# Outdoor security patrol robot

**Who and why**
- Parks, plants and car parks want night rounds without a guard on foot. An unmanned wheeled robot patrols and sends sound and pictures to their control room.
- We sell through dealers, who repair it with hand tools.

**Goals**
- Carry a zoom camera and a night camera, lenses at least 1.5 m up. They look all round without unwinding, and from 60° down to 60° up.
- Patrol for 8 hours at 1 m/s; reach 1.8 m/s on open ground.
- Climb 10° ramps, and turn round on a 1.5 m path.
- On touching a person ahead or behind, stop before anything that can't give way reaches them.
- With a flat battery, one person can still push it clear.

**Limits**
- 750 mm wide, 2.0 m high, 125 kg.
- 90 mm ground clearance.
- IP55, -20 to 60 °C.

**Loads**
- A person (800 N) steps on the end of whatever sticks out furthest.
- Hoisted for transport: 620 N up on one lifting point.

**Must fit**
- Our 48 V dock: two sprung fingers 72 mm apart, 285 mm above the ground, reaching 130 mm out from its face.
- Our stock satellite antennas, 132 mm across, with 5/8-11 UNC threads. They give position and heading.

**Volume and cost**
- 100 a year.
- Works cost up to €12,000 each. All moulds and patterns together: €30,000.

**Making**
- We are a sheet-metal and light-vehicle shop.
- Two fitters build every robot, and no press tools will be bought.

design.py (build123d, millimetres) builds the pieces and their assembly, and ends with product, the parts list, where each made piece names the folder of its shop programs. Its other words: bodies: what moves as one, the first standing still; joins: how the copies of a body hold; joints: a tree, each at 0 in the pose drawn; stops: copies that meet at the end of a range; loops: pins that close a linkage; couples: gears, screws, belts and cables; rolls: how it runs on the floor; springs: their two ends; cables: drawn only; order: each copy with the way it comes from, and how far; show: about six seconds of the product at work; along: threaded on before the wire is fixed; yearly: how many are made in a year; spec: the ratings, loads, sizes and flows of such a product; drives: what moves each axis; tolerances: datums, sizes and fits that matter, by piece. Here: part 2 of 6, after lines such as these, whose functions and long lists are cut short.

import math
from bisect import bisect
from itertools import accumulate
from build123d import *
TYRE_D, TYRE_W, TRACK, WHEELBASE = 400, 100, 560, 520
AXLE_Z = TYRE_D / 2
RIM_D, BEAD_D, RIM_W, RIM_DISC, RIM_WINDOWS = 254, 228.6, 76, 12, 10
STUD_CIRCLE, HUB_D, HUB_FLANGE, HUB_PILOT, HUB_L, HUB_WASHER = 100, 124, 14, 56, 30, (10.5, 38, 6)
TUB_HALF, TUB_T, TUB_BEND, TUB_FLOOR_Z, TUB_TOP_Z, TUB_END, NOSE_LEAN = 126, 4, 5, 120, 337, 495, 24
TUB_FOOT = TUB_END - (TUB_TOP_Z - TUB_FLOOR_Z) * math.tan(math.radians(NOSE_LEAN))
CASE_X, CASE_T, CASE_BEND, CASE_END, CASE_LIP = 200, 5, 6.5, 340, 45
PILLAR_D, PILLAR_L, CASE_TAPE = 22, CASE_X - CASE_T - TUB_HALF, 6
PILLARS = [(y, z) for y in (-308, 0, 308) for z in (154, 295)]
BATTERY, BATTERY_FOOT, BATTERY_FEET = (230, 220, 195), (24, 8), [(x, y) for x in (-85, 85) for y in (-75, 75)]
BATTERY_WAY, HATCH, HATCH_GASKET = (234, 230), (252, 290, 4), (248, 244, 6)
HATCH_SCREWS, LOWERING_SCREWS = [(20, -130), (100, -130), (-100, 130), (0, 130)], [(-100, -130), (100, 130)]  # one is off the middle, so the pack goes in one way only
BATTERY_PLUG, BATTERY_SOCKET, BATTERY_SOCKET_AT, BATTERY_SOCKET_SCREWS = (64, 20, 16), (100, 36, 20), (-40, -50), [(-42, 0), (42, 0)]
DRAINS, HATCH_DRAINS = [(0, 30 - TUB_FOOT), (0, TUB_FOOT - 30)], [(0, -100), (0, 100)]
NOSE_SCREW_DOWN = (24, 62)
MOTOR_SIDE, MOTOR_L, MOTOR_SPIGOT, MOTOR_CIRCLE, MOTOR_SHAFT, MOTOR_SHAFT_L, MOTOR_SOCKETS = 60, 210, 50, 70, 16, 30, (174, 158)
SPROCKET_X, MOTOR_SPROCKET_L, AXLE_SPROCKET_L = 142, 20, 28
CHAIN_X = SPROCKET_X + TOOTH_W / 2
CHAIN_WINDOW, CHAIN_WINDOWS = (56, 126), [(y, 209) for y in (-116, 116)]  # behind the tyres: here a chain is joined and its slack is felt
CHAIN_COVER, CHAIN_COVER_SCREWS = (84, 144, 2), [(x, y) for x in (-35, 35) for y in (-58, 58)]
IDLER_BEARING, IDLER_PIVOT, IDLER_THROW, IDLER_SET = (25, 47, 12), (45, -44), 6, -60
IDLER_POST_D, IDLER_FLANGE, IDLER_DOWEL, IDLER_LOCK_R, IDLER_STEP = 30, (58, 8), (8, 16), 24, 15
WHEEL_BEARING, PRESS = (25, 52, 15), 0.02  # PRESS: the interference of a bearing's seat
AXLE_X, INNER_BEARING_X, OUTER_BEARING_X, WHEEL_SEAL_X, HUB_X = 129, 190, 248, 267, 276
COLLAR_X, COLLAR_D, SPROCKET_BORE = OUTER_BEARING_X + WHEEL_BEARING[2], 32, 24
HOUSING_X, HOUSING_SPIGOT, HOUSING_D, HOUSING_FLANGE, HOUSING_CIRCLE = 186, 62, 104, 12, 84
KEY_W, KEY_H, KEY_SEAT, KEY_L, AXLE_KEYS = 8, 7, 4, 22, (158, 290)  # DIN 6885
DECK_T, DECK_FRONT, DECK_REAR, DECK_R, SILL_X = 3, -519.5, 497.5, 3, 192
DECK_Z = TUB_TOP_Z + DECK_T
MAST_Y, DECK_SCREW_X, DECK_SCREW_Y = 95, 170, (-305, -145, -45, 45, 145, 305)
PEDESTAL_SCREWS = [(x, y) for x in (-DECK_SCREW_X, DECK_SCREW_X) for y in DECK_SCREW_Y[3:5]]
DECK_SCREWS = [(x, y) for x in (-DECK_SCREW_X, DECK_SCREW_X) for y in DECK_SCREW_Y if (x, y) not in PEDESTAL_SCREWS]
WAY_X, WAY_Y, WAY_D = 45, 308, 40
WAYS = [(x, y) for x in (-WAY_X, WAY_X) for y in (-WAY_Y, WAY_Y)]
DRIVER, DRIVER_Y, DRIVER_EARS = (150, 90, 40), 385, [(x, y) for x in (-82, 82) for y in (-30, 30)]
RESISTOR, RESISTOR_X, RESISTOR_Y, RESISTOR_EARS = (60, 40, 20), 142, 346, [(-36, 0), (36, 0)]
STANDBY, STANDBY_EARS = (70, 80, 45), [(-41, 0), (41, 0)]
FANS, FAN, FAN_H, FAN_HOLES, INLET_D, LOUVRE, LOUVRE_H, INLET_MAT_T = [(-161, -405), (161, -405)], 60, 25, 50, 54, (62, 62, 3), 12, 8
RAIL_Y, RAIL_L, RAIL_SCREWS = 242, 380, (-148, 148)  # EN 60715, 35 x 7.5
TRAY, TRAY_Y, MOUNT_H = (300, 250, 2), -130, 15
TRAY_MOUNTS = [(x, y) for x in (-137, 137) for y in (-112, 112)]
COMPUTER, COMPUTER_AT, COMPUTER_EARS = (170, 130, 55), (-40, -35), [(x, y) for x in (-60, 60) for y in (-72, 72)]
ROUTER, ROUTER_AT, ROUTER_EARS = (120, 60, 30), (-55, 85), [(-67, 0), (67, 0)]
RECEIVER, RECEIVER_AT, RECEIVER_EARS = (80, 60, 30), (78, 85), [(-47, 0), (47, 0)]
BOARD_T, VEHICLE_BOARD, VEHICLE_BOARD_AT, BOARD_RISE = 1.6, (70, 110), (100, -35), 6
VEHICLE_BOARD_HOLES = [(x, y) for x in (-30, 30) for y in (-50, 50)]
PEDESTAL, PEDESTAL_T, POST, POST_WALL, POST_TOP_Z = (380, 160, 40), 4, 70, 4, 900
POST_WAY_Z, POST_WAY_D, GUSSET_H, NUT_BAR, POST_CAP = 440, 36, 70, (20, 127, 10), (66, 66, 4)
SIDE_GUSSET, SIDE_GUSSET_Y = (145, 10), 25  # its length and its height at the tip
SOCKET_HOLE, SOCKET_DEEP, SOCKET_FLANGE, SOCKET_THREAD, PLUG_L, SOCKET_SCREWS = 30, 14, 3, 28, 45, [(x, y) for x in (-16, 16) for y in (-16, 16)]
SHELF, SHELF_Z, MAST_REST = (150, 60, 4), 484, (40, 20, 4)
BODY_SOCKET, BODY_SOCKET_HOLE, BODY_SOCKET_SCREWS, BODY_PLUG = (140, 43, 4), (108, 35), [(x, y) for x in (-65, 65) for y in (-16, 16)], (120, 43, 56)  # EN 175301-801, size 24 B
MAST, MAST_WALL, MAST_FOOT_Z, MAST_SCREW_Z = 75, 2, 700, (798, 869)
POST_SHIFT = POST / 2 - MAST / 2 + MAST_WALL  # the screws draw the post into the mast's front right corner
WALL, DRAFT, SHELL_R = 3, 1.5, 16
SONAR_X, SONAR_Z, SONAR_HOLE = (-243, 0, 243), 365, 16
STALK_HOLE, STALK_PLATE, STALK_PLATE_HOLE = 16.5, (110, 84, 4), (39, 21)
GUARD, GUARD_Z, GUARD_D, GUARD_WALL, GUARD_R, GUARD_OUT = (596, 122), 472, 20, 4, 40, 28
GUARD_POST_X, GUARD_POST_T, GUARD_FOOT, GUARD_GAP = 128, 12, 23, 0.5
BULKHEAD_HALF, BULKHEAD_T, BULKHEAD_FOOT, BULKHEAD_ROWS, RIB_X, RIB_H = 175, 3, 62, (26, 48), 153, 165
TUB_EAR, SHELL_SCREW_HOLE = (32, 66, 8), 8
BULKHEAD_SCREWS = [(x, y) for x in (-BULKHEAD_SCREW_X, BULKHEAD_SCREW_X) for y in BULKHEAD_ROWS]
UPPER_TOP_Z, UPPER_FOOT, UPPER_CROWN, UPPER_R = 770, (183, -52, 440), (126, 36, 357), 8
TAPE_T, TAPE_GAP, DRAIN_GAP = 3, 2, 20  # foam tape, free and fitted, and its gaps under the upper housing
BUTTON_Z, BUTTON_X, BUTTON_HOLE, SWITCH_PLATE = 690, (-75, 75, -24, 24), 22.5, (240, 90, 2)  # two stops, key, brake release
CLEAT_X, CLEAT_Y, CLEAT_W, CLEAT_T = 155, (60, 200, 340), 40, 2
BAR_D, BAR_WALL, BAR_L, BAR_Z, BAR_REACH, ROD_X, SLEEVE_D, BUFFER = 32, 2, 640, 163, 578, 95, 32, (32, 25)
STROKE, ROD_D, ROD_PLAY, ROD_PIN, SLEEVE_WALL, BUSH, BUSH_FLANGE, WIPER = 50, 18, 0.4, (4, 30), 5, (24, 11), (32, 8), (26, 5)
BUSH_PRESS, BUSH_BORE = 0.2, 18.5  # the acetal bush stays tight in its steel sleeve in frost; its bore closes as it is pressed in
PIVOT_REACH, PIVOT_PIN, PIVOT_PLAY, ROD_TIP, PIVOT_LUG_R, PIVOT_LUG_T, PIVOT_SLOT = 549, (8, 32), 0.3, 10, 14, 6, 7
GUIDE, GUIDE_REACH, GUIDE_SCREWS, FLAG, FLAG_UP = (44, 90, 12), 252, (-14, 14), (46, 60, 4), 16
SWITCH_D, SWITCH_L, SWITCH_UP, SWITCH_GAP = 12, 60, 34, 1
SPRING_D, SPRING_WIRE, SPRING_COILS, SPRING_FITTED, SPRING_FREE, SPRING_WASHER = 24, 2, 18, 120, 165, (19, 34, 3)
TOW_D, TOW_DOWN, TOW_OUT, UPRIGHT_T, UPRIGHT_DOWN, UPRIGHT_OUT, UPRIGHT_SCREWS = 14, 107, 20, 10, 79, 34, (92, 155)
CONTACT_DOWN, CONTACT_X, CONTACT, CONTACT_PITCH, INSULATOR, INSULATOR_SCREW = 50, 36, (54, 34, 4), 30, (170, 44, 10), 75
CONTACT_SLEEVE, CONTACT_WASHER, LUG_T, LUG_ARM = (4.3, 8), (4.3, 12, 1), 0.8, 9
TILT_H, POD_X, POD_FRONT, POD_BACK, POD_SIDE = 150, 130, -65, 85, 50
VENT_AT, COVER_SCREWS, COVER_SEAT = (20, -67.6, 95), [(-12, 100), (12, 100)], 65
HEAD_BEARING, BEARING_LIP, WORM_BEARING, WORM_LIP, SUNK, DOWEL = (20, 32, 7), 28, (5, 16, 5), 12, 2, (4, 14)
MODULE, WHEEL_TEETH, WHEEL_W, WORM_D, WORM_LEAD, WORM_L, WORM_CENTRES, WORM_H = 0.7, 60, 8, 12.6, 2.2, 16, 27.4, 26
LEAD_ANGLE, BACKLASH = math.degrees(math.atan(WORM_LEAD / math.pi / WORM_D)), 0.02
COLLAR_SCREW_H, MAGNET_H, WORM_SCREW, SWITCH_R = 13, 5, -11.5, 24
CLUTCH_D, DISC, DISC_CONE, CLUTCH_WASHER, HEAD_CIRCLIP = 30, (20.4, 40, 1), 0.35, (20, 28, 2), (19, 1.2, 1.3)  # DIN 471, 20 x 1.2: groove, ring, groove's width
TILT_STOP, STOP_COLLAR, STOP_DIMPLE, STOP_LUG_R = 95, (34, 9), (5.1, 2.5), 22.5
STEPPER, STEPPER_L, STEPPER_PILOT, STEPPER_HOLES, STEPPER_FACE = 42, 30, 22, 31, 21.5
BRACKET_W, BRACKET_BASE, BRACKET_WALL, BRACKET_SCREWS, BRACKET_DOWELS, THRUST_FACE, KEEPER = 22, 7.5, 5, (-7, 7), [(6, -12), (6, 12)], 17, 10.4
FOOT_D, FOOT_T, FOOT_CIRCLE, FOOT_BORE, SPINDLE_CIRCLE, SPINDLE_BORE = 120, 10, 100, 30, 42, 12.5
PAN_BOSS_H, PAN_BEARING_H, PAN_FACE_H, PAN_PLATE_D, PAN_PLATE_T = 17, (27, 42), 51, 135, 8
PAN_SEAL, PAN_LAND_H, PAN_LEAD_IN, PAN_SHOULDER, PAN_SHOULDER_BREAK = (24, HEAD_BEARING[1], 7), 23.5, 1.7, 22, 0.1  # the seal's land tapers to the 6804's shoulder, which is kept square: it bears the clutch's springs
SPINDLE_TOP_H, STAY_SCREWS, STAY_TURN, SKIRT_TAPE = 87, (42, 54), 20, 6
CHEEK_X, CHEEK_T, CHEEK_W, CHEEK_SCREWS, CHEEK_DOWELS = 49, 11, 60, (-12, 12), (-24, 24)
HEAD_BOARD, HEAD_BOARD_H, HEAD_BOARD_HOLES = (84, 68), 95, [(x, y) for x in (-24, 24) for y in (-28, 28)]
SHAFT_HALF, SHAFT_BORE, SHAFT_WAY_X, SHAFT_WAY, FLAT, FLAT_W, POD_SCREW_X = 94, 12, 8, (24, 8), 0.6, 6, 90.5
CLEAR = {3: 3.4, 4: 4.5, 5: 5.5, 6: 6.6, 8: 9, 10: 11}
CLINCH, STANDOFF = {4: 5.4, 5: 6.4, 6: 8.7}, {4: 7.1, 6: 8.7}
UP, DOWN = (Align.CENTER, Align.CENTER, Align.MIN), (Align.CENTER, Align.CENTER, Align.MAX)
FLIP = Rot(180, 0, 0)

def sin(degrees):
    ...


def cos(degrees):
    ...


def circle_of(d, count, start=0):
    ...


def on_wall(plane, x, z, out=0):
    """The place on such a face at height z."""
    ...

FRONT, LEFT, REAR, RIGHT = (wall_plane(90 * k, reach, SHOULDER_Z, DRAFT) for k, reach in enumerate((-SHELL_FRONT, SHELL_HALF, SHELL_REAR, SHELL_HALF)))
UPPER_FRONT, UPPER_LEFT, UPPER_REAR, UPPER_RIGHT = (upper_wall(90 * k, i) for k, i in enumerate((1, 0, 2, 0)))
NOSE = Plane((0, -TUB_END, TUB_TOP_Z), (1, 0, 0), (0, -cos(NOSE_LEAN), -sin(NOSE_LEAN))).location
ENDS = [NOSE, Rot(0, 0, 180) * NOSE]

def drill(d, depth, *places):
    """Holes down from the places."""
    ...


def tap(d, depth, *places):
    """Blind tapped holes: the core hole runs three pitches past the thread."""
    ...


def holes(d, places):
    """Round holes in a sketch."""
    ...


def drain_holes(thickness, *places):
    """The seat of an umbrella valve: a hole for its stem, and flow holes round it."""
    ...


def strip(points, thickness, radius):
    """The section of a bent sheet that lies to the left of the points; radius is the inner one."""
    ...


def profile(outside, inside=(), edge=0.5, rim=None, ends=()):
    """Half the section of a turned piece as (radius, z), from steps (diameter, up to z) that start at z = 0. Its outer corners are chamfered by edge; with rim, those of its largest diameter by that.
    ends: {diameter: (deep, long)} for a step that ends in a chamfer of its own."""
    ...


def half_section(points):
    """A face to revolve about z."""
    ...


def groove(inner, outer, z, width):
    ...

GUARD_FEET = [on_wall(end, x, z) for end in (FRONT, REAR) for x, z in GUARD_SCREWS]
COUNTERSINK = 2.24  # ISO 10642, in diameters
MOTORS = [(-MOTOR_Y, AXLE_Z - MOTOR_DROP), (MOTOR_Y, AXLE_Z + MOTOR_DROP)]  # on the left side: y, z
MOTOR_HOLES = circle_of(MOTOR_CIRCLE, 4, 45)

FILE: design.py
CHAIN_LINES = [Location((y, z), math.degrees(math.atan2(AXLE_Z - z, math.copysign(WHEELBASE / 2, y) - y))) for y, z in MOTORS]  # x toward the axle
IDLER_PIVOTS = [line * Pos(IDLER_PIVOT) for line in CHAIN_LINES]


def make_tub_side():
    """x runs along the robot, y up."""
    with BuildPart() as side:
        with BuildSketch() as flat:
            Polygon((-TUB_END, TUB_TOP_Z), (-TUB_FOOT, TUB_FLOOR_Z), (TUB_FOOT, TUB_FLOOR_Z), (TUB_END, TUB_TOP_Z), align=None)
            fillet(flat.vertices().group_by(Axis.Y)[0], TUB_BEND + TUB_T)
            holes(CLEAR[8], PILLARS)
            holes(MOTOR_SPIGOT + 0.3, MOTORS)
            holes(CLEAR[5], [(y + a, z + b) for y, z in MOTORS for a, b in MOTOR_HOLES])
            holes(IDLER_DOWEL[0] + 0.2, IDLER_PIVOTS)
        extrude(amount=TUB_T)
    return side.part


ROD_DOWN = (TUB_TOP_Z - BAR_Z) / cos(NOSE_LEAN)
ROD_WAYS = [end * Pos(x, -ROD_DOWN - TUB_T / 2 * math.tan(math.radians(NOSE_LEAN))) for end in ENDS for x in (-ROD_X, ROD_X)]
TOW_SCREWS = [end * Pos(x, -down) for end in ENDS for x in (-ROD_X, ROD_X) for down in UPRIGHT_SCREWS]
GUIDE_FEET = [(x + dx, s * (GUIDE_REACH + GUIDE[2] / 2)) for s in (-1, 1) for x in (s * ROD_X, -s * ROD_X) for dx in GUIDE_SCREWS]
NOSE_SCREWS = [NOSE * Pos(0, -down) for down in NOSE_SCREW_DOWN]
CHARGER = ENDS[1] * Pos(0, -CONTACT_DOWN)
INSULATOR_SCREWS = [CHARGER * Pos(x, 0) for x in (-INSULATOR_SCREW, INSULATOR_SCREW)]
CONTACT_SCREWS = [(x + dx / 2, 0) for x in (-CONTACT_X, CONTACT_X) for dx in (-CONTACT_PITCH, CONTACT_PITCH)]


def make_tub_floor():
    """Nose, floor and tail in one strip."""
    top = (TUB_END - 2.5 * sin(NOSE_LEAN), TUB_TOP_Z - 2.5 * cos(NOSE_LEAN))
    section = Plane.YZ * strip([(-top[0], top[1]), (-TUB_FOOT, TUB_FLOOR_Z), (TUB_FOOT, TUB_FLOOR_Z), top], TUB_T, TUB_BEND)
    with BuildPart() as floor:
        extrude(section, TUB_HALF - TUB_T, both=True)
        with BuildSketch(Plane.XY.offset(TUB_FLOOR_Z)):
            RectangleRounded(*BATTERY_WAY, 8)
            for d, places in ((STANDOFF[6], HATCH_SCREWS + LOWERING_SCREWS), (CLEAR[6], GUIDE_FEET)):
                with Locations(*places):
                    Circle(d / 2)
        extrude(amount=TUB_T, mode=Mode.SUBTRACT)
        drain_holes(TUB_T, *[Pos(x, y, TUB_FLOOR_Z + TUB_T) for x, y in DRAINS])
        for d, places in ((CLINCH[5], INSULATOR_SCREWS), (CLEAR[6], TOW_SCREWS), (CLEAR[5], NOSE_SCREWS)):
            drill(d, TUB_T, *places)
        with BuildSketch(*[Plane(p) for p in ROD_WAYS]):
            SlotOverall(ROD_D + 6, ROD_D + 2, rotation=90)
        extrude(amount=-TUB_T, mode=Mode.SUBTRACT)
        with BuildSketch(Plane(CHARGER)):
            with Locations((-CONTACT_X, 0), (CONTACT_X, 0)):
                SlotCenterToCenter(CONTACT_PITCH, 20)
        extrude(amount=-TUB_T, mode=Mode.SUBTRACT)
    return floor.part


CASE_TAPS = [(y + a, z + b) for y, z in CHAIN_WINDOWS for a, b in CHAIN_COVER_SCREWS]


def make_chain_case():
    """The case's face and its lip under the deck: the face lies on z = 0, x runs along the robot, y up."""
    section = Plane.YZ * strip([(TUB_TOP_Z, -CASE_LIP), (TUB_TOP_Z, 0), (TUB_FLOOR_Z + TUB_T, 0)], CASE_T, CASE_BEND)
    with BuildPart() as case:
        extrude(section, CASE_END - TUB_T, both=True)
        fillet(case.edges().filter_by(Axis.Z).group_by(Axis.Y)[0], TUB_BEND)
        axles = [Pos(y * WHEELBASE / 2, AXLE_Z) for y in (-1, 1)]
        drill(HOUSING_SPIGOT + 0.3, CASE_T, *axles)
        drill(CLEAR[8], CASE_T, *PILLARS, *IDLER_PIVOTS, *[a * Pos(p) for a in axles for p in circle_of(HOUSING_CIRCLE, 4)])
        drill(CLEAR[4], CASE_T, *[p * Pos(IDLER_LOCK_R, 0) for p in IDLER_PIVOTS])
        drill(CLINCH[6], CASE_T, *[Pos(y, TUB_TOP_Z, DECK_SCREW_X - CASE_X) * Rot(-90, 0, 0) for y in DECK_SCREW_Y])
        with BuildSketch():
            with Locations(*CHAIN_WINDOWS):
                RectangleRounded(*CHAIN_WINDOW, 20)
        extrude(amount=-CASE_T, mode=Mode.SUBTRACT)
        drill(4, CASE_T, *CASE_TAPS)
    return case.part


CASE_RIM = [(-CASE_END, TUB_TOP_Z), (-CASE_END, TUB_FLOOR_Z), (CASE_END, TUB_FLOOR_Z), (CASE_END, TUB_TOP_Z)]
CASE_DEEP = CASE_X - TUB_HALF - TAPE_GAP
CASE_DRAIN = Pos(0, TUB_FLOOR_Z, -CASE_DEEP / 2) * Rot(90, 0, 0)


def make_case_wall():
    """The case's ends and floor in one strip, welded tight all round the face's edge."""
    section = strip(CASE_RIM, TUB_T, TUB_BEND)
    with BuildPart() as wall:
        extrude(section, CASE_DEEP, (0, 0, -1))
        fillet(wall.edges().filter_by(Axis.X).group_by(Axis.Y)[-1].group_by(Axis.Z)[-1], CASE_T + CASE_BEND)
        drain_holes(TUB_T, CASE_DRAIN)
    return wall.part


def make_case_gasket():
    """Foam tape on the tub's side; the edge of the case's wall squeezes it by a third."""
    outline = strip(CASE_RIM, CASE_TAPE, TUB_BEND + TUB_T - CASE_TAPE)
    with BuildPart() as gasket:
        extrude(outline, TAPE_T, (0, 0, 1))
    return gasket.part


def flat_plate(size, *drilled):
    """A plate with rounded corners; drilled: a diameter and its places."""
    with BuildPart() as plate:
        with BuildSketch():
            RectangleRounded(*size[:2], min(8, size[0] / 6))
            for d, places in drilled:
                holes(d, places)
        extrude(amount=size[2])
    return plate.part


def make_chain_cover():
    return flat_plate(CHAIN_COVER, (CLEAR[4], CHAIN_COVER_SCREWS))


def make_battery_hatch():
    """Carries the battery, and is let down with it on two long screws. It is the tub's lowest point, and drains."""
    with BuildPart() as hatch:
        add(flat_plate(HATCH, (CLEAR[6], HATCH_SCREWS + LOWERING_SCREWS), (CLEAR[8], BATTERY_FEET)))
        drain_holes(HATCH[2], *[Pos(x, y, HATCH[2]) for x, y in HATCH_DRAINS])
    return hatch.part


def make_stalk_plate():
    """Bonded under the shell, it spreads a stalk's load."""
    return flat_plate(STALK_PLATE, (STALK_HOLE, [STALK_PLATE_HOLE]))


def make_switch_plate():
    """Bonded behind the switches, it takes a blow on a stop button."""
    return flat_plate(SWITCH_PLATE, (BUTTON_HOLE, [(x, 0) for x in BUTTON_X]))


PILLAR, PILLAR_TAP = profile([(PILLAR_D, PILLAR_L)]), (8, 18)


def make_case_pillar():
    with BuildPart() as pillar:
        revolve(half_section(PILLAR), Axis.Z)
        tap(*PILLAR_TAP, FLIP, (0, 0, PILLAR_L))
    return pillar.part


IDLER_AT = (IDLER_PIVOT[0] + IDLER_THROW * cos(IDLER_SET), IDLER_PIVOT[1] + IDLER_THROW * sin(IDLER_SET))
IDLER_SHOULDER = CASE_X - CASE_T - CHAIN_X - IDLER_BEARING[2] / 2
IDLER_GROOVE = (23.9, IDLER_SHOULDER + IDLER_BEARING[2], 1.3)  # DIN 471, 25 x 1.2
IDLER_POST_L = PILLAR_L - 1
IDLER_POST = profile([IDLER_FLANGE, (IDLER_POST_D, IDLER_SHOULDER), (IDLER_BEARING[0] - 0.02, IDLER_POST_L)])
IDLER_DOWEL_DEEP = IDLER_DOWEL[1] - (PILLAR_L + TUB_T - IDLER_POST_L)
IDLER_LOCKS = [(IDLER_LOCK_R * cos(turn) - IDLER_THROW, IDLER_LOCK_R * sin(turn)) for turn in range(-90, 91, IDLER_STEP)]


def make_idler_post():
    """Its flange lies on the chain case at z = 0. It turns about its screw and a dowel in the tub's side, and a second screw locks it in one of the flange's holes."""
    with BuildPart() as post:
        revolve(half_section(IDLER_POST), Axis.Z)
        groove(IDLER_GROOVE[0], IDLER_BEARING[0] + 1, *IDLER_GROOVE[1:])
        tap(*PILLAR_TAP, Pos(-IDLER_THROW, 0) * FLIP)
        drill(IDLER_DOWEL[0], IDLER_DOWEL_DEEP, (-IDLER_THROW, 0, IDLER_POST_L))
        drill(4, IDLER_FLANGE[1], *[Pos(p) * FLIP for p in IDLER_LOCKS])
    return post.part


DRIVERS = [Pos(0, -DRIVER_Y, DECK_Z), Pos(0, DRIVER_Y, DECK_Z) * Rot(0, 0, 180)]
RESISTORS, STANDBY_AT = [p * Pos(RESISTOR_X, DRIVER_Y - RESISTOR_Y) for p in DRIVERS], Pos(RESISTOR_X, DRIVER_Y, DECK_Z)
DECK_EARS = [p * Pos(e) for places, ears in ((DRIVERS, DRIVER_EARS), (RESISTORS, RESISTOR_EARS), ([STANDBY_AT], STANDBY_EARS)) for p in places for e in ears]
RAIL_EARS, SOCKET_EARS = [Pos(x, RAIL_Y, DECK_Z) for x in RAIL_SCREWS], [Pos(*BATTERY_SOCKET_AT, DECK_Z) * Pos(p) for p in BATTERY_SOCKET_SCREWS]
DECK_NUTS = DECK_EARS + RAIL_EARS
MOUNTS = [Pos(x, TRAY_Y + y, DECK_Z) for x, y in TRAY_MOUNTS]
BULKHEADS = [Pos(on_wall(end, 0, DECK_Z + WALL * sin(DRAFT), -WALL).position) * Rot(0, 0, turn) for end, turn in ((FRONT, 0), (REAR, 180))]
SHELL_SCREWS = [b * Pos(p) for b in BULKHEADS for p in BULKHEAD_SCREWS]
FAN_SEATS, FAN_CORNERS = [Pos(x, y, DECK_Z) for x, y in FANS], circle_of(FAN_HOLES * math.sqrt(2), 4, 45)
FAN_SCREWS = [seat * Pos(p) for seat in FAN_SEATS for p in FAN_CORNERS]


def make_tub_ear():
    """Welded to the tub's side under the deck, it takes two of a bulkhead's screws; the inner one is at the origin."""
    return flat_plate(TUB_EAR, (SHELL_SCREW_HOLE, [(0, y - BULKHEAD_ROWS[1]) for y in BULKHEAD_ROWS]))


def make_deck():
    with BuildPart() as deck:
        with BuildSketch():
            with Locations((0, (DECK_FRONT + DECK_REAR) / 2)):
                RectangleRounded(2 * CASE_X, DECK_REAR - DECK_FRONT, DECK_R)
            holes(CLEAR[6], DECK_SCREWS + PEDESTAL_SCREWS)
            holes(WAY_D, WAYS)
            holes(INLET_D, FANS)
            for d, places in ((CLINCH[4], DECK_NUTS), (CLEAR[4], MOUNTS), (CLEAR[5], SOCKET_EARS + FAN_SCREWS), (SHELL_SCREW_HOLE, SHELL_SCREWS)):
                holes(d, [(p.position.X, p.position.Y) for p in places])
        extrude(amount=DECK_T)
    return deck.part


TRAY_NUTS = [(at[0] + x, at[1] + y) for at, ears in ((COMPUTER_AT, COMPUTER_EARS), (ROUTER_AT, ROUTER_EARS), (RECEIVER_AT, RECEIVER_EARS)) for x, y in ears]
TRAY_STANDOFFS = [(VEHICLE_BOARD_AT[0] + x, VEHICLE_BOARD_AT[1] + y) for x, y in VEHICLE_BOARD_HOLES]


def make_tray():
    w, length, t = TRAY
    section = Plane.XZ * strip([(-w / 2 - 5, 16), (-w / 2 - 5, 0), (w / 2 + 5, 0), (w / 2 + 5, 16)], t, t)
    with BuildPart() as tray:
        extrude(section, length / 2, both=True)
        for d, places in ((CLEAR[4], TRAY_MOUNTS), (CLINCH[4], TRAY_NUTS), (4.2, TRAY_STANDOFFS)):
            drill(d, t, *[(x, y, t) for x, y in places])
    return tray.part


def make_bulkhead():
    """Ties one end of the shell, and its guard, through the deck to the tub. Its origin is where the shell's inner face meets the deck."""
    high = GUARD_Z + GUARD_FOOT + 18 - DECK_Z
    section = Plane.YZ * strip([(high * math.tan(math.radians(DRAFT)), high), (0, 0), (BULKHEAD_FOOT, 0)], BULKHEAD_T, 4)
    with BuildPart() as bulkhead:
        extrude(section, BULKHEAD_HALF, both=True)
        inside = BULKHEADS[0].inverse()
        with BuildSketch(Plane(inside * on_wall(FRONT, 0, SONAR_Z - 11, -WALL))):  # clears the camera and the middle sensor
            RectangleRounded(2 * GUARD_POST_X - 60, 2 * high, 12, align=(Align.CENTER, Align.MIN))
        extrude(amount=-BULKHEAD_T, mode=Mode.SUBTRACT)
        drill(CLEAR[6], 2 * WALL + 1, *[inside * p for p in GUARD_FEET[:4]])
        drill(CLINCH[6], BULKHEAD_T, *[(x, y, BULKHEAD_T) for x, y in BULKHEAD_SCREWS])
    return bulkhead.part


def make_bulkhead_rib():
    """Welded into the bulkhead beside a guard's post, it brings the pull of a sling down to the screws. x runs inward, y up."""
    def back(z):
        return z * math.tan(math.radians(DRAFT)) + BULKHEAD_T / cos(DRAFT)
    relief, toe = BULKHEAD_T + 6, BULKHEAD_FOOT - 3
    with BuildPart() as rib:
        with BuildSketch():
            Polygon((relief, BULKHEAD_T), (toe, BULKHEAD_T), (toe, relief), (back(RIB_H) + 12, RIB_H), (back(RIB_H), RIB_H), (back(relief), relief), align=None)
        extrude(amount=BULKHEAD_T)
    return rib.part


def make_cleat():
    """Bonded inside the upper housing; its screw is at the origin."""
    heel = UPPER_FOOT[0] - WALL / UPPER_LEFT.z_dir.X - CLEAT_X
    section = Plane.XZ * strip([(-12, 0), (heel, 0), (heel + 40 * UPPER_LEFT.y_dir.X, 40 * UPPER_LEFT.y_dir.Z)], CLEAT_T, CLEAT_T)
    with BuildPart() as cleat:
        extrude(section, CLEAT_W / 2, both=True)
        drill(CLINCH[5], CLEAT_T, (0, 0, CLEAT_T))
    return cleat.part


def make_pedestal_channel():
    length, w, high = PEDESTAL
    section = Plane.YZ * strip([(-w / 2, high), (-w / 2, 0), (w / 2, 0), (w / 2, high)], PEDESTAL_T, PEDESTAL_T)
    with BuildPart() as channel:
        extrude(section, length / 2, both=True)
        drill(CLEAR[6], PEDESTAL_T, *[(x, y - MAST_Y, PEDESTAL_T) for x, y in PEDESTAL_SCREWS])
    return channel.part


POST_FOOT_Z = DECK_Z + PEDESTAL_T
POST_FRONT = Pos(0, -POST / 2, -POST_FOOT_Z) * Rot(90, 0, 0)
POST_SCREWS = [Rot(0, 0, turn) * POST_FRONT * Pos(s * POST_SHIFT, z) for turn, s in ((0, -1), (-90, 1)) for z in MAST_SCREW_Z]
POST_WAYS = [Rot(0, 0, turn) * POST_FRONT * Pos(0, POST_WAY_Z) for turn in (0, 180)]


def make_pedestal_post():
    with BuildPart() as post:
        with BuildSketch():
            RectangleRounded(POST, POST, 2 * POST_WALL)
            RectangleRounded(POST - 2 * POST_WALL, POST - 2 * POST_WALL, POST_WALL, mode=Mode.SUBTRACT)
        extrude(amount=POST_TOP_Z - POST_FOOT_Z)
        drill(CLEAR[8], 2 * POST_WALL, *POST_SCREWS)
        drill(POST_WAY_D, 2 * POST_WALL, *POST_WAYS)
    return post.part


NUT_BAR_Z = sum(MAST_SCREW_Z) / 2
NUT_BAR_TAPS = [(0, z - NUT_BAR_Z) for z in MAST_SCREW_Z]


def make_nut_bar():
    """Welded into the post, it gives the mast's screws their thread."""
    return flat_plate(NUT_BAR, (8, NUT_BAR_TAPS))


def make_post_cap():
    return flat_plate(POST_CAP, (SOCKET_HOLE, [(0, 0)]), (3, SOCKET_SCREWS))


def make_mast_rest():
    """Welded to the post: the mast stands on it while its screws are set."""
    with BuildPart() as rest:
        Box(*MAST_REST, align=(Align.CENTER, Align.MAX, Align.MIN))
    return rest.part


def make_socket_shelf():
    """Welded behind the post, it carries the one socket of all the shell's leads."""
    with BuildPart() as shelf:
        add(flat_plate(SHELF, (4, BODY_SOCKET_SCREWS)))
        with BuildSketch():
            RectangleRounded(*BODY_SOCKET_HOLE, 3)
        extrude(amount=SHELF[2], mode=Mode.SUBTRACT)
    return shelf.part


def make_gusset():
    """From the post to the channel's lip."""
    w = (PEDESTAL[1] - POST) / 2 - PEDESTAL_T - 0.6
    with BuildPart() as gusset:
        with BuildSketch():
            Polygon((6, 0), (w - 6, 0), (w, 6), (w, PEDESTAL[2] - PEDESTAL_T - 4), (6, GUSSET_H), (0, GUSSET_H), (0, 6), align=None)
        extrude(amount=PEDESTAL_T)
    return gusset.part


def make_side_gusset():
    """From a corner of the post out past the channel's screws: four take the mast's sideways sway off the web."""
    length, tip = SIDE_GUSSET
    with BuildPart() as gusset:
        with BuildSketch():
            Polygon((6, 0), (length, 0), (length, tip), (6, GUSSET_H), (0, GUSSET_H), (0, 6), align=None)
        extrude(amount=PEDESTAL_T)
    return gusset.part


# ---------------------------------------------------------------- bumpers and charging contacts
BUFFER_REACH = PIVOT_REACH - PIVOT_LUG_R - 2 - BUFFER[1]
NOSE_REACH, SLEEVE_REACH = TUB_END - ROD_DOWN * sin(NOSE_LEAN), BUFFER_REACH - STROKE - BUSH_FLANGE[1]
SLEEVE_L, SPRING_REACH = SLEEVE_REACH - NOSE_REACH, GUIDE_REACH + GUIDE[2] + BUSH_FLANGE[1] - WIPER[1]
ROD_L, PIN_REACH = PIVOT_REACH + ROD_TIP - GUIDE_REACH, SPRING_REACH + SPRING_FITTED + SPRING_WASHER[2] + ROD_PIN[0] / 2
LUG_GAP, BAR_SWING = ROD_D + ROD_PLAY, round(math.degrees(math.atan(STROKE / (2 * ROD_X))), 1)


def make_bumper_bar():
    with BuildPart() as bar:
        with BuildSketch():
            Circle(BAR_D / 2)
            Circle(BAR_D / 2 - BAR_WALL, mode=Mode.SUBTRACT)
        extrude(amount=BAR_L / 2, both=True)
    return bar.part


def make_bar_lug(slot):
    """Welded to the bar, which lies toward +y, above and below a rod's end. The pin is at the origin, and may run so far along x."""
    front = BAR_REACH - PIVOT_REACH - math.sqrt(BAR_D ** 2 - LUG_GAP ** 2) / 2
    with BuildPart() as lug:
        with BuildSketch() as flat:
            with Locations((slot / 2, front)):
                Rectangle(2 * PIVOT_LUG_R + slot, front + PIVOT_LUG_R, align=(Align.CENTER, Align.MAX))
            fillet(flat.vertices().group_by(Axis.Y)[0], PIVOT_LUG_R - 1)
            if slot:
                SlotCenterPoint((slot / 2, 0), (0, 0), PIVOT_PIN[0] + PIVOT_PLAY, mode=Mode.SUBTRACT)
            else:
                holes(PIVOT_PIN[0] + PIVOT_PLAY, [(0, 0)])
        extrude(amount=PIVOT_LUG_T)
    return lug.part


def make_pivot_lug():
    return make_bar_lug(0)


def make_slotted_lug():
    return make_bar_lug(PIVOT_SLOT)


BUMPER_ROD, ROD_TAP = profile([(ROD_D, ROD_L)], edge=1), (6, 16, FLIP)
ROD_PIN_HOLE, ROD_PIVOT_HOLE = (Pos(0, ROD_D / 2, reach - GUIDE_REACH) * Rot(-90, 0, 0) for reach in (PIN_REACH, PIVOT_REACH))


def make_bumper_rod():
    """Its tail lies on z = 0. A person of 800 N on the bar's end bends it with 390 MPa, about half of its yield."""
    with BuildPart() as rod:
        revolve(half_section(BUMPER_ROD), Axis.Z)
        drill(ROD_PIN[0], ROD_D, ROD_PIN_HOLE)
        drill(PIVOT_PIN[0], ROD_D, ROD_PIVOT_HOLE)
        tap(*ROD_TAP)
    return rod.part


BUSH_L = BUSH[1] + BUSH_FLANGE[1]
# The pocket in its flange takes the wiper in the tow frame, and the spring in the guide
ROD_BUSH = profile([(BUSH[0] + BUSH_PRESS, BUSH[1]), (BUSH_FLANGE[0], BUSH_L)], [(BUSH_BORE, BUSH_L - WIPER[1]), (WIPER[0], BUSH_L)])


def make_rod_bush():
    return make_spacer(ROD_BUSH)


def make_rod_sleeve():
    """Mitred to the tub's end at z = 0, y up; reamed for its bush."""
    with BuildPart() as sleeve:
        with BuildSketch(Plane.XY.offset(SLEEVE_L)):
            Circle(SLEEVE_D / 2)
            Circle(BUSH[0] / 2, mode=Mode.SUBTRACT)
        extrude(amount=-2 * SLEEVE_L)
        split(bisect_by=Plane((0, 0, 0), z_dir=(0, -sin(NOSE_LEAN), cos(NOSE_LEAN))))
    return sleeve.part


UPRIGHT_TAPS = (6, 14, *[Pos(-down, 0, UPRIGHT_T / 2) * Rot(90, 0, 0) for down in UPRIGHT_SCREWS])


def make_tow_upright():
    """x runs up the tub's end from its top edge, y out from it. Its lower edge is level, and is welded on the sleeve."""
    heel, sole = SLEEVE_D / 2 / cos(NOSE_LEAN) - ROD_DOWN, 0.75 * SLEEVE_L
    with BuildPart() as upright:
        with BuildSketch() as flat:
            Polygon((-UPRIGHT_DOWN, 0), (-UPRIGHT_DOWN - 9, UPRIGHT_OUT), (-TOW_DOWN - 17, UPRIGHT_OUT), (heel + sole * sin(NOSE_LEAN), sole * cos(NOSE_LEAN)), (heel, 0), align=None)
            fillet(flat.vertices().group_by(Axis.Y)[-1], 12)
            holes(TOW_D + 0.2, [(-TOW_DOWN, TOW_OUT)])
        extrude(amount=UPRIGHT_T)
        tap(*UPRIGHT_TAPS)
    return upright.part


TOW_L = 2 * ROD_X + UPRIGHT_T


def make_tow_bar():
    with BuildPart() as bar:
        Cylinder(TOW_D / 2, TOW_L)
    return bar.part


GUIDE_FOOT = TUB_FLOOR_Z + TUB_T - BAR_Z
GUIDE_TAPS = (6, 14, *[Pos(x, GUIDE_FOOT, GUIDE[2] / 2) * Rot(90, 0, 0) for x in GUIDE_SCREWS])


def make_rod_guide():
    """About its rod, y up; it stands on the tub's floor. The switch is screwed into it, M12 x 1."""
    with BuildPart() as guide:
        with BuildSketch() as flat:
            with Locations((0, GUIDE_FOOT)):
                Rectangle(*GUIDE[:2], align=(Align.CENTER, Align.MIN))
            fillet(flat.vertices().group_by(Axis.Y)[-1], 8)
            holes(BUSH[0], [(0, 0)])
            holes(SWITCH_D, [(0, SWITCH_UP)])
        extrude(amount=GUIDE[2])
        tap(*GUIDE_TAPS)
    return guide.part


def make_rod_flag():
    """On a rod's tail: at rest it lies against the guide, before the switch."""
    return flat_plate(FLAG, (CLEAR[6], [(0, -FLAG_UP)]))


def make_bumper_spring():
    # 0.73 N/mm: 33 N as fitted, 69 N at the end of the stroke; drawn as the tube that its coils fill
    with BuildPart() as spring:
        Cylinder(SPRING_D / 2, SPRING_FITTED, align=UP)
        drill(SPRING_D - 2 * SPRING_WIRE, SPRING_FITTED, (0, 0, SPRING_FITTED))
    return spring.part

def make_contact_insulator():
    with BuildPart() as insulator:
        with BuildSketch():
            RectangleRounded(*INSULATOR[:2], 5)
            holes(CLEAR[5], [(-INSULATOR_SCREW, 0), (INSULATOR_SCREW, 0)])
            holes(CONTACT_SLEEVE[1] + 0.2, CONTACT_SCREWS)
        extrude(amount=INSULATOR[2])
    return insulator.part


CONTACT_SINKS = [(x / 2, 0, CONTACT[2]) for x in (-CONTACT_PITCH, CONTACT_PITCH)]


def make_charging_contact():
    with BuildPart() as contact:
        with BuildSketch():
            RectangleRounded(*CONTACT[:2], 4)
        extrude(amount=CONTACT[2])
        with Locations(*CONTACT_SINKS):
            CounterSinkHole(CLEAR[4] / 2, COUNTERSINK * 4 / 2, counter_sink_angle=90)
    return contact.part


# ---------------------------------------------------------------- axle units
HOUSING_L, HOUSING_FACE = WHEEL_SEAL_X + 7 - HOUSING_X, CASE_X - HOUSING_X
BEARING_HOUSING = profile([(HOUSING_SPIGOT, HOUSING_FACE), (HOUSING_D, HOUSING_FACE + HOUSING_FLANGE), (66, HOUSING_L)], [(46, INNER_BEARING_X - HOUSING_X), (WHEEL_BEARING[1], HOUSING_L)], 0.8)
HOUSING_GROOVE = (55, COLLAR_X - HOUSING_X, 2.15)  # DIN 472, 52 x 2
HOUSING_TAPS = [(x, y, HOUSING_FACE + HOUSING_FLANGE) for x, y in circle_of(HOUSING_CIRCLE, 4)]


def make_bearing_housing():
    with BuildPart() as housing:
        revolve(half_section(BEARING_HOUSING), Axis.Z)
        groove(WHEEL_BEARING[1] - 1, *HOUSING_GROOVE)
        drill(8, HOUSING_FLANGE, *HOUSING_TAPS)
    return housing.part


AXLE_STEPS = [(d, x - AXLE_X) for d, x in [(20, SPROCKET_X + 3), (SPROCKET_BORE - 0.03, INNER_BEARING_X - 6), (WHEEL_BEARING[0] + PRESS / 2, COLLAR_X), (COLLAR_D, HUB_X), (WHEEL_BEARING[0] - 0.03, HUB_X + HUB_L - 1)]]
AXLE, AXLE_L = profile(AXLE_STEPS, edge=0.8), AXLE_STEPS[-1][1]
AXLE_KEYWAYS = [(d / 2 - KEY_SEAT, x - AXLE_X) for d, x in zip((SPROCKET_BORE, WHEEL_BEARING[0]), AXLE_KEYS)]  # floor, middle
AXLE_RELIEF = (SPROCKET_BORE, INNER_BEARING_X + WHEEL_BEARING[2] + 4 - AXLE_X, OUTER_BEARING_X - INNER_BEARING_X - WHEEL_BEARING[2] - 8)  # between the seats: diameter, start, length
AXLE_TAP = (10, 20)


def make_axle():
    """M20 x 1.5 at its inner end, M10 in its outer one."""
    with BuildPart() as axle:
        revolve(half_section(AXLE), Axis.Z)
        groove(AXLE_RELIEF[0], COLLAR_D, *AXLE_RELIEF[1:])
        for floor, z in AXLE_KEYWAYS:
            with BuildSketch(Plane((floor, 0, z), (0, 0, 1), (1, 0, 0))):
                SlotOverall(KEY_L, KEY_W)
            extrude(amount=2 * KEY_SEAT, mode=Mode.SUBTRACT)
        tap(*AXLE_TAP, (0, 0, AXLE_L))
    return axle.part


def spacer_profile(outside, bore, length):
    return profile([(outside, length)], [(bore, length)], 0.3)


BEARING_SPACER = spacer_profile(COLLAR_D, WHEEL_BEARING[0] + 0.2, OUTER_BEARING_X - INNER_BEARING_X - WHEEL_BEARING[2])
SPROCKET_SPACER = spacer_profile(COLLAR_D, WHEEL_BEARING[0] + 0.2, INNER_BEARING_X - SPROCKET_X - AXLE_SPROCKET_L)


def make_spacer(points):
    with BuildPart() as spacer:
        revolve(half_section(points), Axis.Z)
    return spacer.part


def make_bearing_spacer():
    return make_spacer(BEARING_SPACER)


def make_sprocket_spacer():
    return make_spacer(SPROCKET_SPACER)


WHEEL_HUB_SECTION = profile([(HUB_D, HUB_FLANGE), (HUB_PILOT - 0.1, HUB_L)], [(WHEEL_BEARING[0], HUB_L)], 0.8)
HUB_KEYWAY, STUD_TAPS = WHEEL_BEARING[0] / 2 + 3.3, [(x, y, HUB_FLANGE) for x, y in circle_of(STUD_CIRCLE, 4, 45)]
CAP_GROOVE = (HUB_PILOT - 1.3, HUB_FLANGE + RIM_DISC + 0.2, 1.8)  # diameter, start, width: the cap snaps into it


def make_wheel_hub():
    with BuildPart() as hub:
        revolve(half_section(WHEEL_HUB_SECTION), Axis.Z)
        groove(CAP_GROOVE[0], HUB_PILOT, *CAP_GROOVE[1:])
        Box(HUB_KEYWAY, KEY_W, HUB_L, align=(Align.MIN, Align.CENTER, Align.MIN), mode=Mode.SUBTRACT)
        drill(10, HUB_FLANGE, *STUD_TAPS)
    return hub.part


def make_hub_washer():
    with BuildPart() as washer:
        with BuildSketch():
            Circle(HUB_WASHER[1] / 2)
            holes(HUB_WASHER[0], [(0, 0)])
        extrude(amount=HUB_WASHER[2])
    return washer.part


# ---------------------------------------------------------------- inside the head
PAN_FOOT = profile([(FOOT_D, FOOT_T)], [(FOOT_BORE, FOOT_T)])
FOOT_TAPS, FOOT_SINKS, FOOT_SINK = [(x, y, FOOT_T) for x, y in circle_of(FOOT_CIRCLE, 4, 45)], [Pos(p) * FLIP for p in circle_of(SPINDLE_CIRCLE, 4)], (8, 4.5)


def make_pan_foot():
    with BuildPart() as foot:
        revolve(half_section(PAN_FOOT), Axis.Z)
        drill(6, FOOT_T, *FOOT_TAPS)
        drill(CLEAR[4], FOOT_T, *FOOT_SINKS)
        drill(*FOOT_SINK, *FOOT_SINKS)
    return foot.part


SPINDLE_H, WHEEL_FOOT, WHEEL_TOP = FOOT_T - 4, WORM_H - WHEEL_W / 2, WORM_H + WHEEL_W / 2
DISCS_TOP = WHEEL_TOP + 2 * DISC[2] + DISC_CONE
CLUTCH_TOP = DISCS_TOP + CLUTCH_WASHER[2]
CLUTCH_GROOVE = CLUTCH_TOP + HEAD_CIRCLIP[1] - HEAD_CIRCLIP[2]
SPINDLE_STEPS = [(d, h - SPINDLE_H) for d, h in [(FOOT_BORE - 0.04, FOOT_T), (52, PAN_BOSS_H - 1), (PAN_SEAL[0], PAN_LAND_H + PAN_LEAD_IN), (PAN_SHOULDER, PAN_BEARING_H[0]), (HEAD_BEARING[0], PAN_FACE_H), (HEAD_BEARING[0] - 0.03, SPINDLE_TOP_H + 2)]]
SPINDLE_GROOVE = (HEAD_CIRCLIP[0], PAN_FACE_H + CLUTCH_GROOVE - SPINDLE_H, HEAD_CIRCLIP[2])
SPINDLE_L = SPINDLE_STEPS[-1][1]
SPINDLE = profile(SPINDLE_STEPS, [(SPINDLE_BORE, SPINDLE_L)], ends={PAN_SEAL[0]: ((PAN_SEAL[0] - PAN_SHOULDER) / 2, PAN_LEAD_IN), PAN_SHOULDER: (PAN_SHOULDER_BREAK, PAN_SHOULDER_BREAK)})
SPINDLE_TAPS, SPINDLE_FLAT = [(x, y, SPINDLE_STEPS[1][1]) for x, y in circle_of(SPINDLE_CIRCLE, 4)], PAN_FACE_H + COLLAR_SCREW_H - SPINDLE_H


def flat_on(z):
    """A seat for a set screw, across a head shaft on its -y side."""
    with Locations((0, FLAT - HEAD_BEARING[0] / 2, z)):
        Box(12, 2, FLAT_W, align=(Align.CENTER, Align.MAX, Align.CENTER), mode=Mode.SUBTRACT)


def make_pan_spindle():
    """The slip ring sits in its bore."""
    with BuildPart() as spindle:
        revolve(half_section(SPINDLE), Axis.Z)
        groove(SPINDLE_GROOVE[0], HEAD_BEARING[0] + 1, *SPINDLE_GROOVE[1:])
        drill(4, PAN_BOSS_H - FOOT_T, *SPINDLE_TAPS)
        flat_on(SPINDLE_FLAT)
    return spindle.part


PAN_HUB_L, HEAD_SEAT = PAN_FACE_H - PAN_BOSS_H, HEAD_BEARING[1] - PRESS
PAN_HUB = profile([(42, PAN_HUB_L - PAN_PLATE_T), (PAN_PLATE_D, PAN_HUB_L)], [(HEAD_SEAT, PAN_HUB_L - SUNK), (BEARING_LIP, PAN_HUB_L)])
PAN_SHIM = 0.5  # keeps the circlip's lugs off the inner ring
PAN_GROOVE = (33.7, PAN_BEARING_H[0] - PAN_SHIM - 1.3 - PAN_BOSS_H, 1.3)  # DIN 472, 32 x 1.2
PAN_SPACER = spacer_profile(23.5, HEAD_BEARING[0] + 0.1, PAN_BEARING_H[1] - PAN_BEARING_H[0] - HEAD_BEARING[2])
CHEEK_MID = CHEEK_X + CHEEK_T / 2
PAN_HOLES = [(CLEAR[5], [(s * CHEEK_MID, y, PAN_HUB_L) for s in (-1, 1) for y in CHEEK_SCREWS]), (CLEAR[4], [(WORM_CENTRES, y, PAN_HUB_L) for y in BRACKET_SCREWS])]
PAN_DOWELS = [(s * CHEEK_MID, y, PAN_HUB_L) for s in (-1, 1) for y in CHEEK_DOWELS] + [(WORM_CENTRES + x, y, PAN_HUB_L) for x, y in BRACKET_DOWELS]
PAN_TAPS = [(0, -SWITCH_R, PAN_HUB_L)] + [(-r * sin(STAY_TURN), r * cos(STAY_TURN), PAN_HUB_L) for r in STAY_SCREWS]


def make_pan_hub():
    with BuildPart() as hub:
        revolve(half_section(PAN_HUB), Axis.Z)
        groove(HEAD_BEARING[1] - 1, *PAN_GROOVE)
        for d, places in [*PAN_HOLES, (DOWEL[0], PAN_DOWELS), (3, PAN_TAPS)]:
            drill(d, PAN_PLATE_T, *places)
    return hub.part


def make_pan_spacer():
    return make_spacer(PAN_SPACER)


CHEEK_H, DOWEL_SLIP = TILT_H - PAN_FACE_H, DOWEL[0] + 0.03
CHEEK_HOLES, CHEEK_FACE_DOWELS = [(x, -WORM_CENTRES, 0) for x in BRACKET_SCREWS], [(y, -WORM_CENTRES - x, 0) for x, y in BRACKET_DOWELS]
STOP_LUG_TURN = TILT_STOP + math.degrees(math.asin((8.5 + 10) / 2 / STOP_LUG_R))  # the head of the collar's M5 screw meets that of an M6 one in the cheek
STOP_LUGS = [(s * STOP_LUG_R * sin(STOP_LUG_TURN), STOP_LUG_R * cos(STOP_LUG_TURN)) for s in (-1, 1)]
CHEEK_TAPS = [(6, [(x, y, 0) for x, y in STOP_LUGS]), (4, [(x, h - TILT_H, 0) for x, h in COVER_SCREWS]), (3, [(-SWITCH_R, 0, 0)] + [(x, y + HEAD_BOARD_H - TILT_H, 0) for x, y in HEAD_BOARD_HOLES])]
CHEEK_FOOT = Pos(0, -CHEEK_H, -CHEEK_T / 2) * Rot(90, 0, 0)
CHEEK_FOOT_TAPS, CHEEK_FOOT_DOWELS = (5, 14, *[CHEEK_FOOT * Pos(x, 0) for x in CHEEK_SCREWS]), (DOWEL_SLIP, 9, *[CHEEK_FOOT * Pos(x, 0) for x in CHEEK_DOWELS])


def make_cheek():
    """About the tilt axis, y up; its inner face lies on z = 0."""
    with BuildPart() as cheek:
        with BuildSketch():
            Circle(CHEEK_W / 2)
            Rectangle(CHEEK_W, CHEEK_H, align=(Align.CENTER, Align.MAX))
            holes(BEARING_LIP, [(0, 0)])
        extrude(amount=-CHEEK_T)
        drill(HEAD_SEAT, HEAD_BEARING[2] + SUNK, (0, 0, 0))
        chamfer(cheek.edges().filter_by(GeomType.CIRCLE).filter_by(lambda e: e.radius == HEAD_SEAT / 2).sort_by(Axis.Z)[-1], 0.4)
        for d, places in [(CLEAR[4], CHEEK_HOLES), (DOWEL[0], CHEEK_FACE_DOWELS), *CHEEK_TAPS]:
            drill(d, CHEEK_T, *places)
        tap(*CHEEK_FOOT_TAPS)
        drill(*CHEEK_FOOT_DOWELS)
    return cheek.part


BRACKET_H, BRACKET_END = WORM_H + STEPPER / 2, THRUST_FACE + WORM_BEARING[2]
WORM_AXIS = Pos(0, 0, WORM_H) * Rot(90, 0, 0)  # in the bracket: z from the motor toward the thrust bearing
STEPPER_SCREWS = circle_of(STEPPER_HOLES * math.sqrt(2), 4, 45)
MOTOR_SEAT, THRUST_SEAT = WORM_AXIS * Pos(0, 0, -STEPPER_FACE) * FLIP, WORM_AXIS * Pos(0, 0, BRACKET_END)
BRACKET_GAP, PILOT_BORE, WHEEL_NOTCH = (2 - THRUST_FACE, STEPPER_FACE - BRACKET_WALL), STEPPER_PILOT + 0.1, 2 * WHEEL_W


def make_worm_bracket():
    """It stands on z = 0, with the worm's middle above the origin, the wheel at -x and the motor at +y."""
    with BuildPart() as bracket:
        with BuildSketch() as plan:
            with Locations((0, (STEPPER_FACE - BRACKET_END) / 2)):
                Rectangle(BRACKET_W, STEPPER_FACE + BRACKET_END)
            with Locations((0, STEPPER_FACE - BRACKET_WALL / 2)):
                Rectangle(STEPPER, BRACKET_WALL)
            fillet(plan.vertices().filter_by(lambda v: abs(v.X) == BRACKET_W / 2 and v.Y > 0), 6.5)
        extrude(amount=BRACKET_H)
        with Locations((0, BRACKET_GAP[0], BRACKET_BASE)):
            Box(2 * STEPPER, BRACKET_GAP[1] - BRACKET_GAP[0], BRACKET_H, align=(Align.CENTER, Align.MIN, Align.MIN), mode=Mode.SUBTRACT)
        drill(PILOT_BORE, BRACKET_WALL, MOTOR_SEAT)
        drill(CLEAR[3], BRACKET_WALL, *[MOTOR_SEAT * Pos(p) for p in STEPPER_SCREWS])
        with Locations(MOTOR_SEAT):  # the wheel and its springs pass here
            Box(STEPPER, WHEEL_NOTCH, BRACKET_WALL, align=(Align.MAX, Align.CENTER, Align.MAX), mode=Mode.SUBTRACT)
        drill(WORM_BEARING[1], WORM_BEARING[2], THRUST_SEAT)
        drill(WORM_LIP, WORM_BEARING[2] + 2, THRUST_SEAT)
        drill(3, WORM_BEARING[2] + 2, *[THRUST_SEAT * Pos(0, y) for y in (-KEEPER, KEEPER)])
        drill(4, BRACKET_BASE, *[(0, y, BRACKET_BASE) for y in BRACKET_SCREWS])
        drill(DOWEL_SLIP, BRACKET_BASE, *[(x, y, BRACKET_BASE) for x, y in BRACKET_DOWELS])  # the dowels set the worm's distance from its wheel
    return bracket.part


KEEPER_PLATE = (18, 29, 2)


def make_keeper_plate():
    """Holds the worm's bearing in its seat against the thrust."""
    return flat_plate(KEEPER_PLATE, (WORM_LIP, [(0, 0)]), (CLEAR[3], [(0, -KEEPER), (0, KEEPER)]))


WORM_START = STEPPER_FACE - 3  # from the worm's middle to its end at the motor
WORM_HUB, WORM_TIP = 10.5, WORM_D + 2 * MODULE
WORM_BEVEL = (WORM_TIP - WORM_HUB) / 2  # both ends of the thread are bevelled to under its root, so that it runs out with no feather edge
WORM_STEPS = [(d, z + WORM_START) for d, z in [(WORM_HUB, -WORM_L / 2), (WORM_TIP, WORM_L / 2), (8, THRUST_FACE), (WORM_BEARING[0], BRACKET_END - 1.5), (4, BRACKET_END + 7)]]
WORM, WORM_BORE, WORM_TAP = profile(WORM_STEPS, edge=0.3, rim=WORM_BEVEL), (5, 21.5), Pos(0, 6, WORM_START + WORM_SCREW) * Rot(-90, 0, 0)
WORM_ROOT, WORM_ROOT_W = WORM_D - 2.5 * MODULE, WORM_LEAD / 2 + BACKLASH - 2.5 * MODULE * math.tan(math.radians(20))


def make_worm():
    """One right-hand start; bored for the motor's shaft, M4 at its far end."""
    deep = 2.25 * MODULE + 0.3
    wide = WORM_ROOT_W / 2 + deep * math.tan(math.radians(20))
    gap = half_section([(WORM_ROOT / 2, -WORM_ROOT_W / 2), (WORM_ROOT / 2 + deep, -wide), (WORM_ROOT / 2 + deep, wide), (WORM_ROOT / 2, WORM_ROOT_W / 2)])
    turn = Solid.sweep(gap, Edge.make_helix(WORM_LEAD, WORM_LEAD, WORM_D / 2), is_frenet=True)
    with BuildPart() as worm:
        revolve(half_section(WORM), Axis.Z)
        for k in range(-5, 5):
            add(turn.moved(Pos(0, 0, WORM_START + k * WORM_LEAD)), mode=Mode.SUBTRACT)
        drill(*WORM_BORE, FLIP)
        drill(3, 6, WORM_TAP)
    return worm.part


CLUTCH_L = SUNK + WHEEL_FOOT
CLUTCH_COLLAR = profile([(23.5, SUNK + 1), (CLUTCH_D, CLUTCH_L)], [(HEAD_BEARING[0], CLUTCH_L)], 0.3)
CLUTCH_TAP, MAGNET_SEAT = (Pos(0, -CLUTCH_D / 2, SUNK + h) * Rot(90, 0, 0) for h in (COLLAR_SCREW_H, MAGNET_H))
MAGNET_POCKET = (4.1, 2.2)


def make_clutch_collar():
    """Fast on its shaft, so its magnet still marks home after the wheel has slipped."""
    with BuildPart() as collar:
        revolve(half_section(CLUTCH_COLLAR), Axis.Z)
        drill(5, 7, CLUTCH_TAP)
        drill(*MAGNET_POCKET, MAGNET_SEAT)
    return collar.part


WHEEL_PITCH_D = MODULE * WHEEL_TEETH / cos(LEAD_ANGLE)
WHEEL_BLANK = spacer_profile(WHEEL_PITCH_D + 2 * MODULE, HEAD_BEARING[0], WHEEL_W)


def make_worm_wheel():
    """Helical involute teeth; a gap points along +x in the middle of their width."""
    pitch = WHEEL_PITCH_D / 2

    def flank(r):
        lean = math.acos(pitch * cos(20) / r)
        return math.degrees((math.pi * MODULE + 2 * BACKLASH) / 4 / pitch + math.tan(lean) - lean - math.tan(math.radians(20)) + math.radians(20))
    radii = (pitch - 1.25 * MODULE, pitch, pitch + MODULE + 0.1)
    twist = math.degrees(WHEEL_W * math.tan(math.radians(LEAD_ANGLE)) / pitch)
    with BuildSketch() as gap:
        with BuildLine():
            sides = [[(r * cos(flank(r)), s * r * sin(flank(r))) for r in radii] for s in (-1, 1)]
            for side in sides:
                ThreePointArc(*side)
            for k in (0, -1):
                Line(sides[0][k], sides[1][k])
        make_face()
    cutter = loft([Pos(0, 0, WHEEL_W / 2 + s * WHEEL_W * 0.55) * Rot(0, 0, s * twist * 0.55) * gap.face() for s in (-1, 1)], ruled=True)
    with BuildPart() as wheel:
        revolve(half_section(WHEEL_BLANK), Axis.Z)
        with PolarLocations(0, WHEEL_TEETH):
            add(cutter, mode=Mode.SUBTRACT)
    return wheel.part


STOP_RING, STOP_TAP = spacer_profile(STOP_COLLAR[0], HEAD_BEARING[0], STOP_COLLAR[1]), Pos(-STOP_COLLAR[0] / 2, 0, STOP_COLLAR[1] / 2) * Rot(0, -90, 0)


def make_stop_collar():
    """Its screw's tip sits in the tilt shaft, and the screw's head meets the stops."""
    with BuildPart() as collar:
        revolve(half_section(STOP_RING), Axis.Z)
        drill(5, STOP_COLLAR[0] / 4, STOP_TAP)
    return collar.part


SHAFT_D = HEAD_BEARING[0] - 0.02
TILT_SHAFT = profile([(SHAFT_D, 2 * SHAFT_HALF)], [(SHAFT_BORE, 2 * SHAFT_HALF)], 0.8)
TILT_CLIPS = (-CHEEK_X - SUNK - HEAD_BEARING[2] - HEAD_CIRCLIP[1], CLUTCH_TOP - CHEEK_X, CHEEK_X + SUNK - HEAD_CIRCLIP[1])  # by x: either side of the clutch, and at the far bearing
SHAFT_GROOVES = [(HEAD_CIRCLIP[0], SHAFT_HALF + x - play * (HEAD_CIRCLIP[2] - HEAD_CIRCLIP[1]), HEAD_CIRCLIP[2]) for x, play in zip(TILT_CLIPS, (0, 1, 1))]
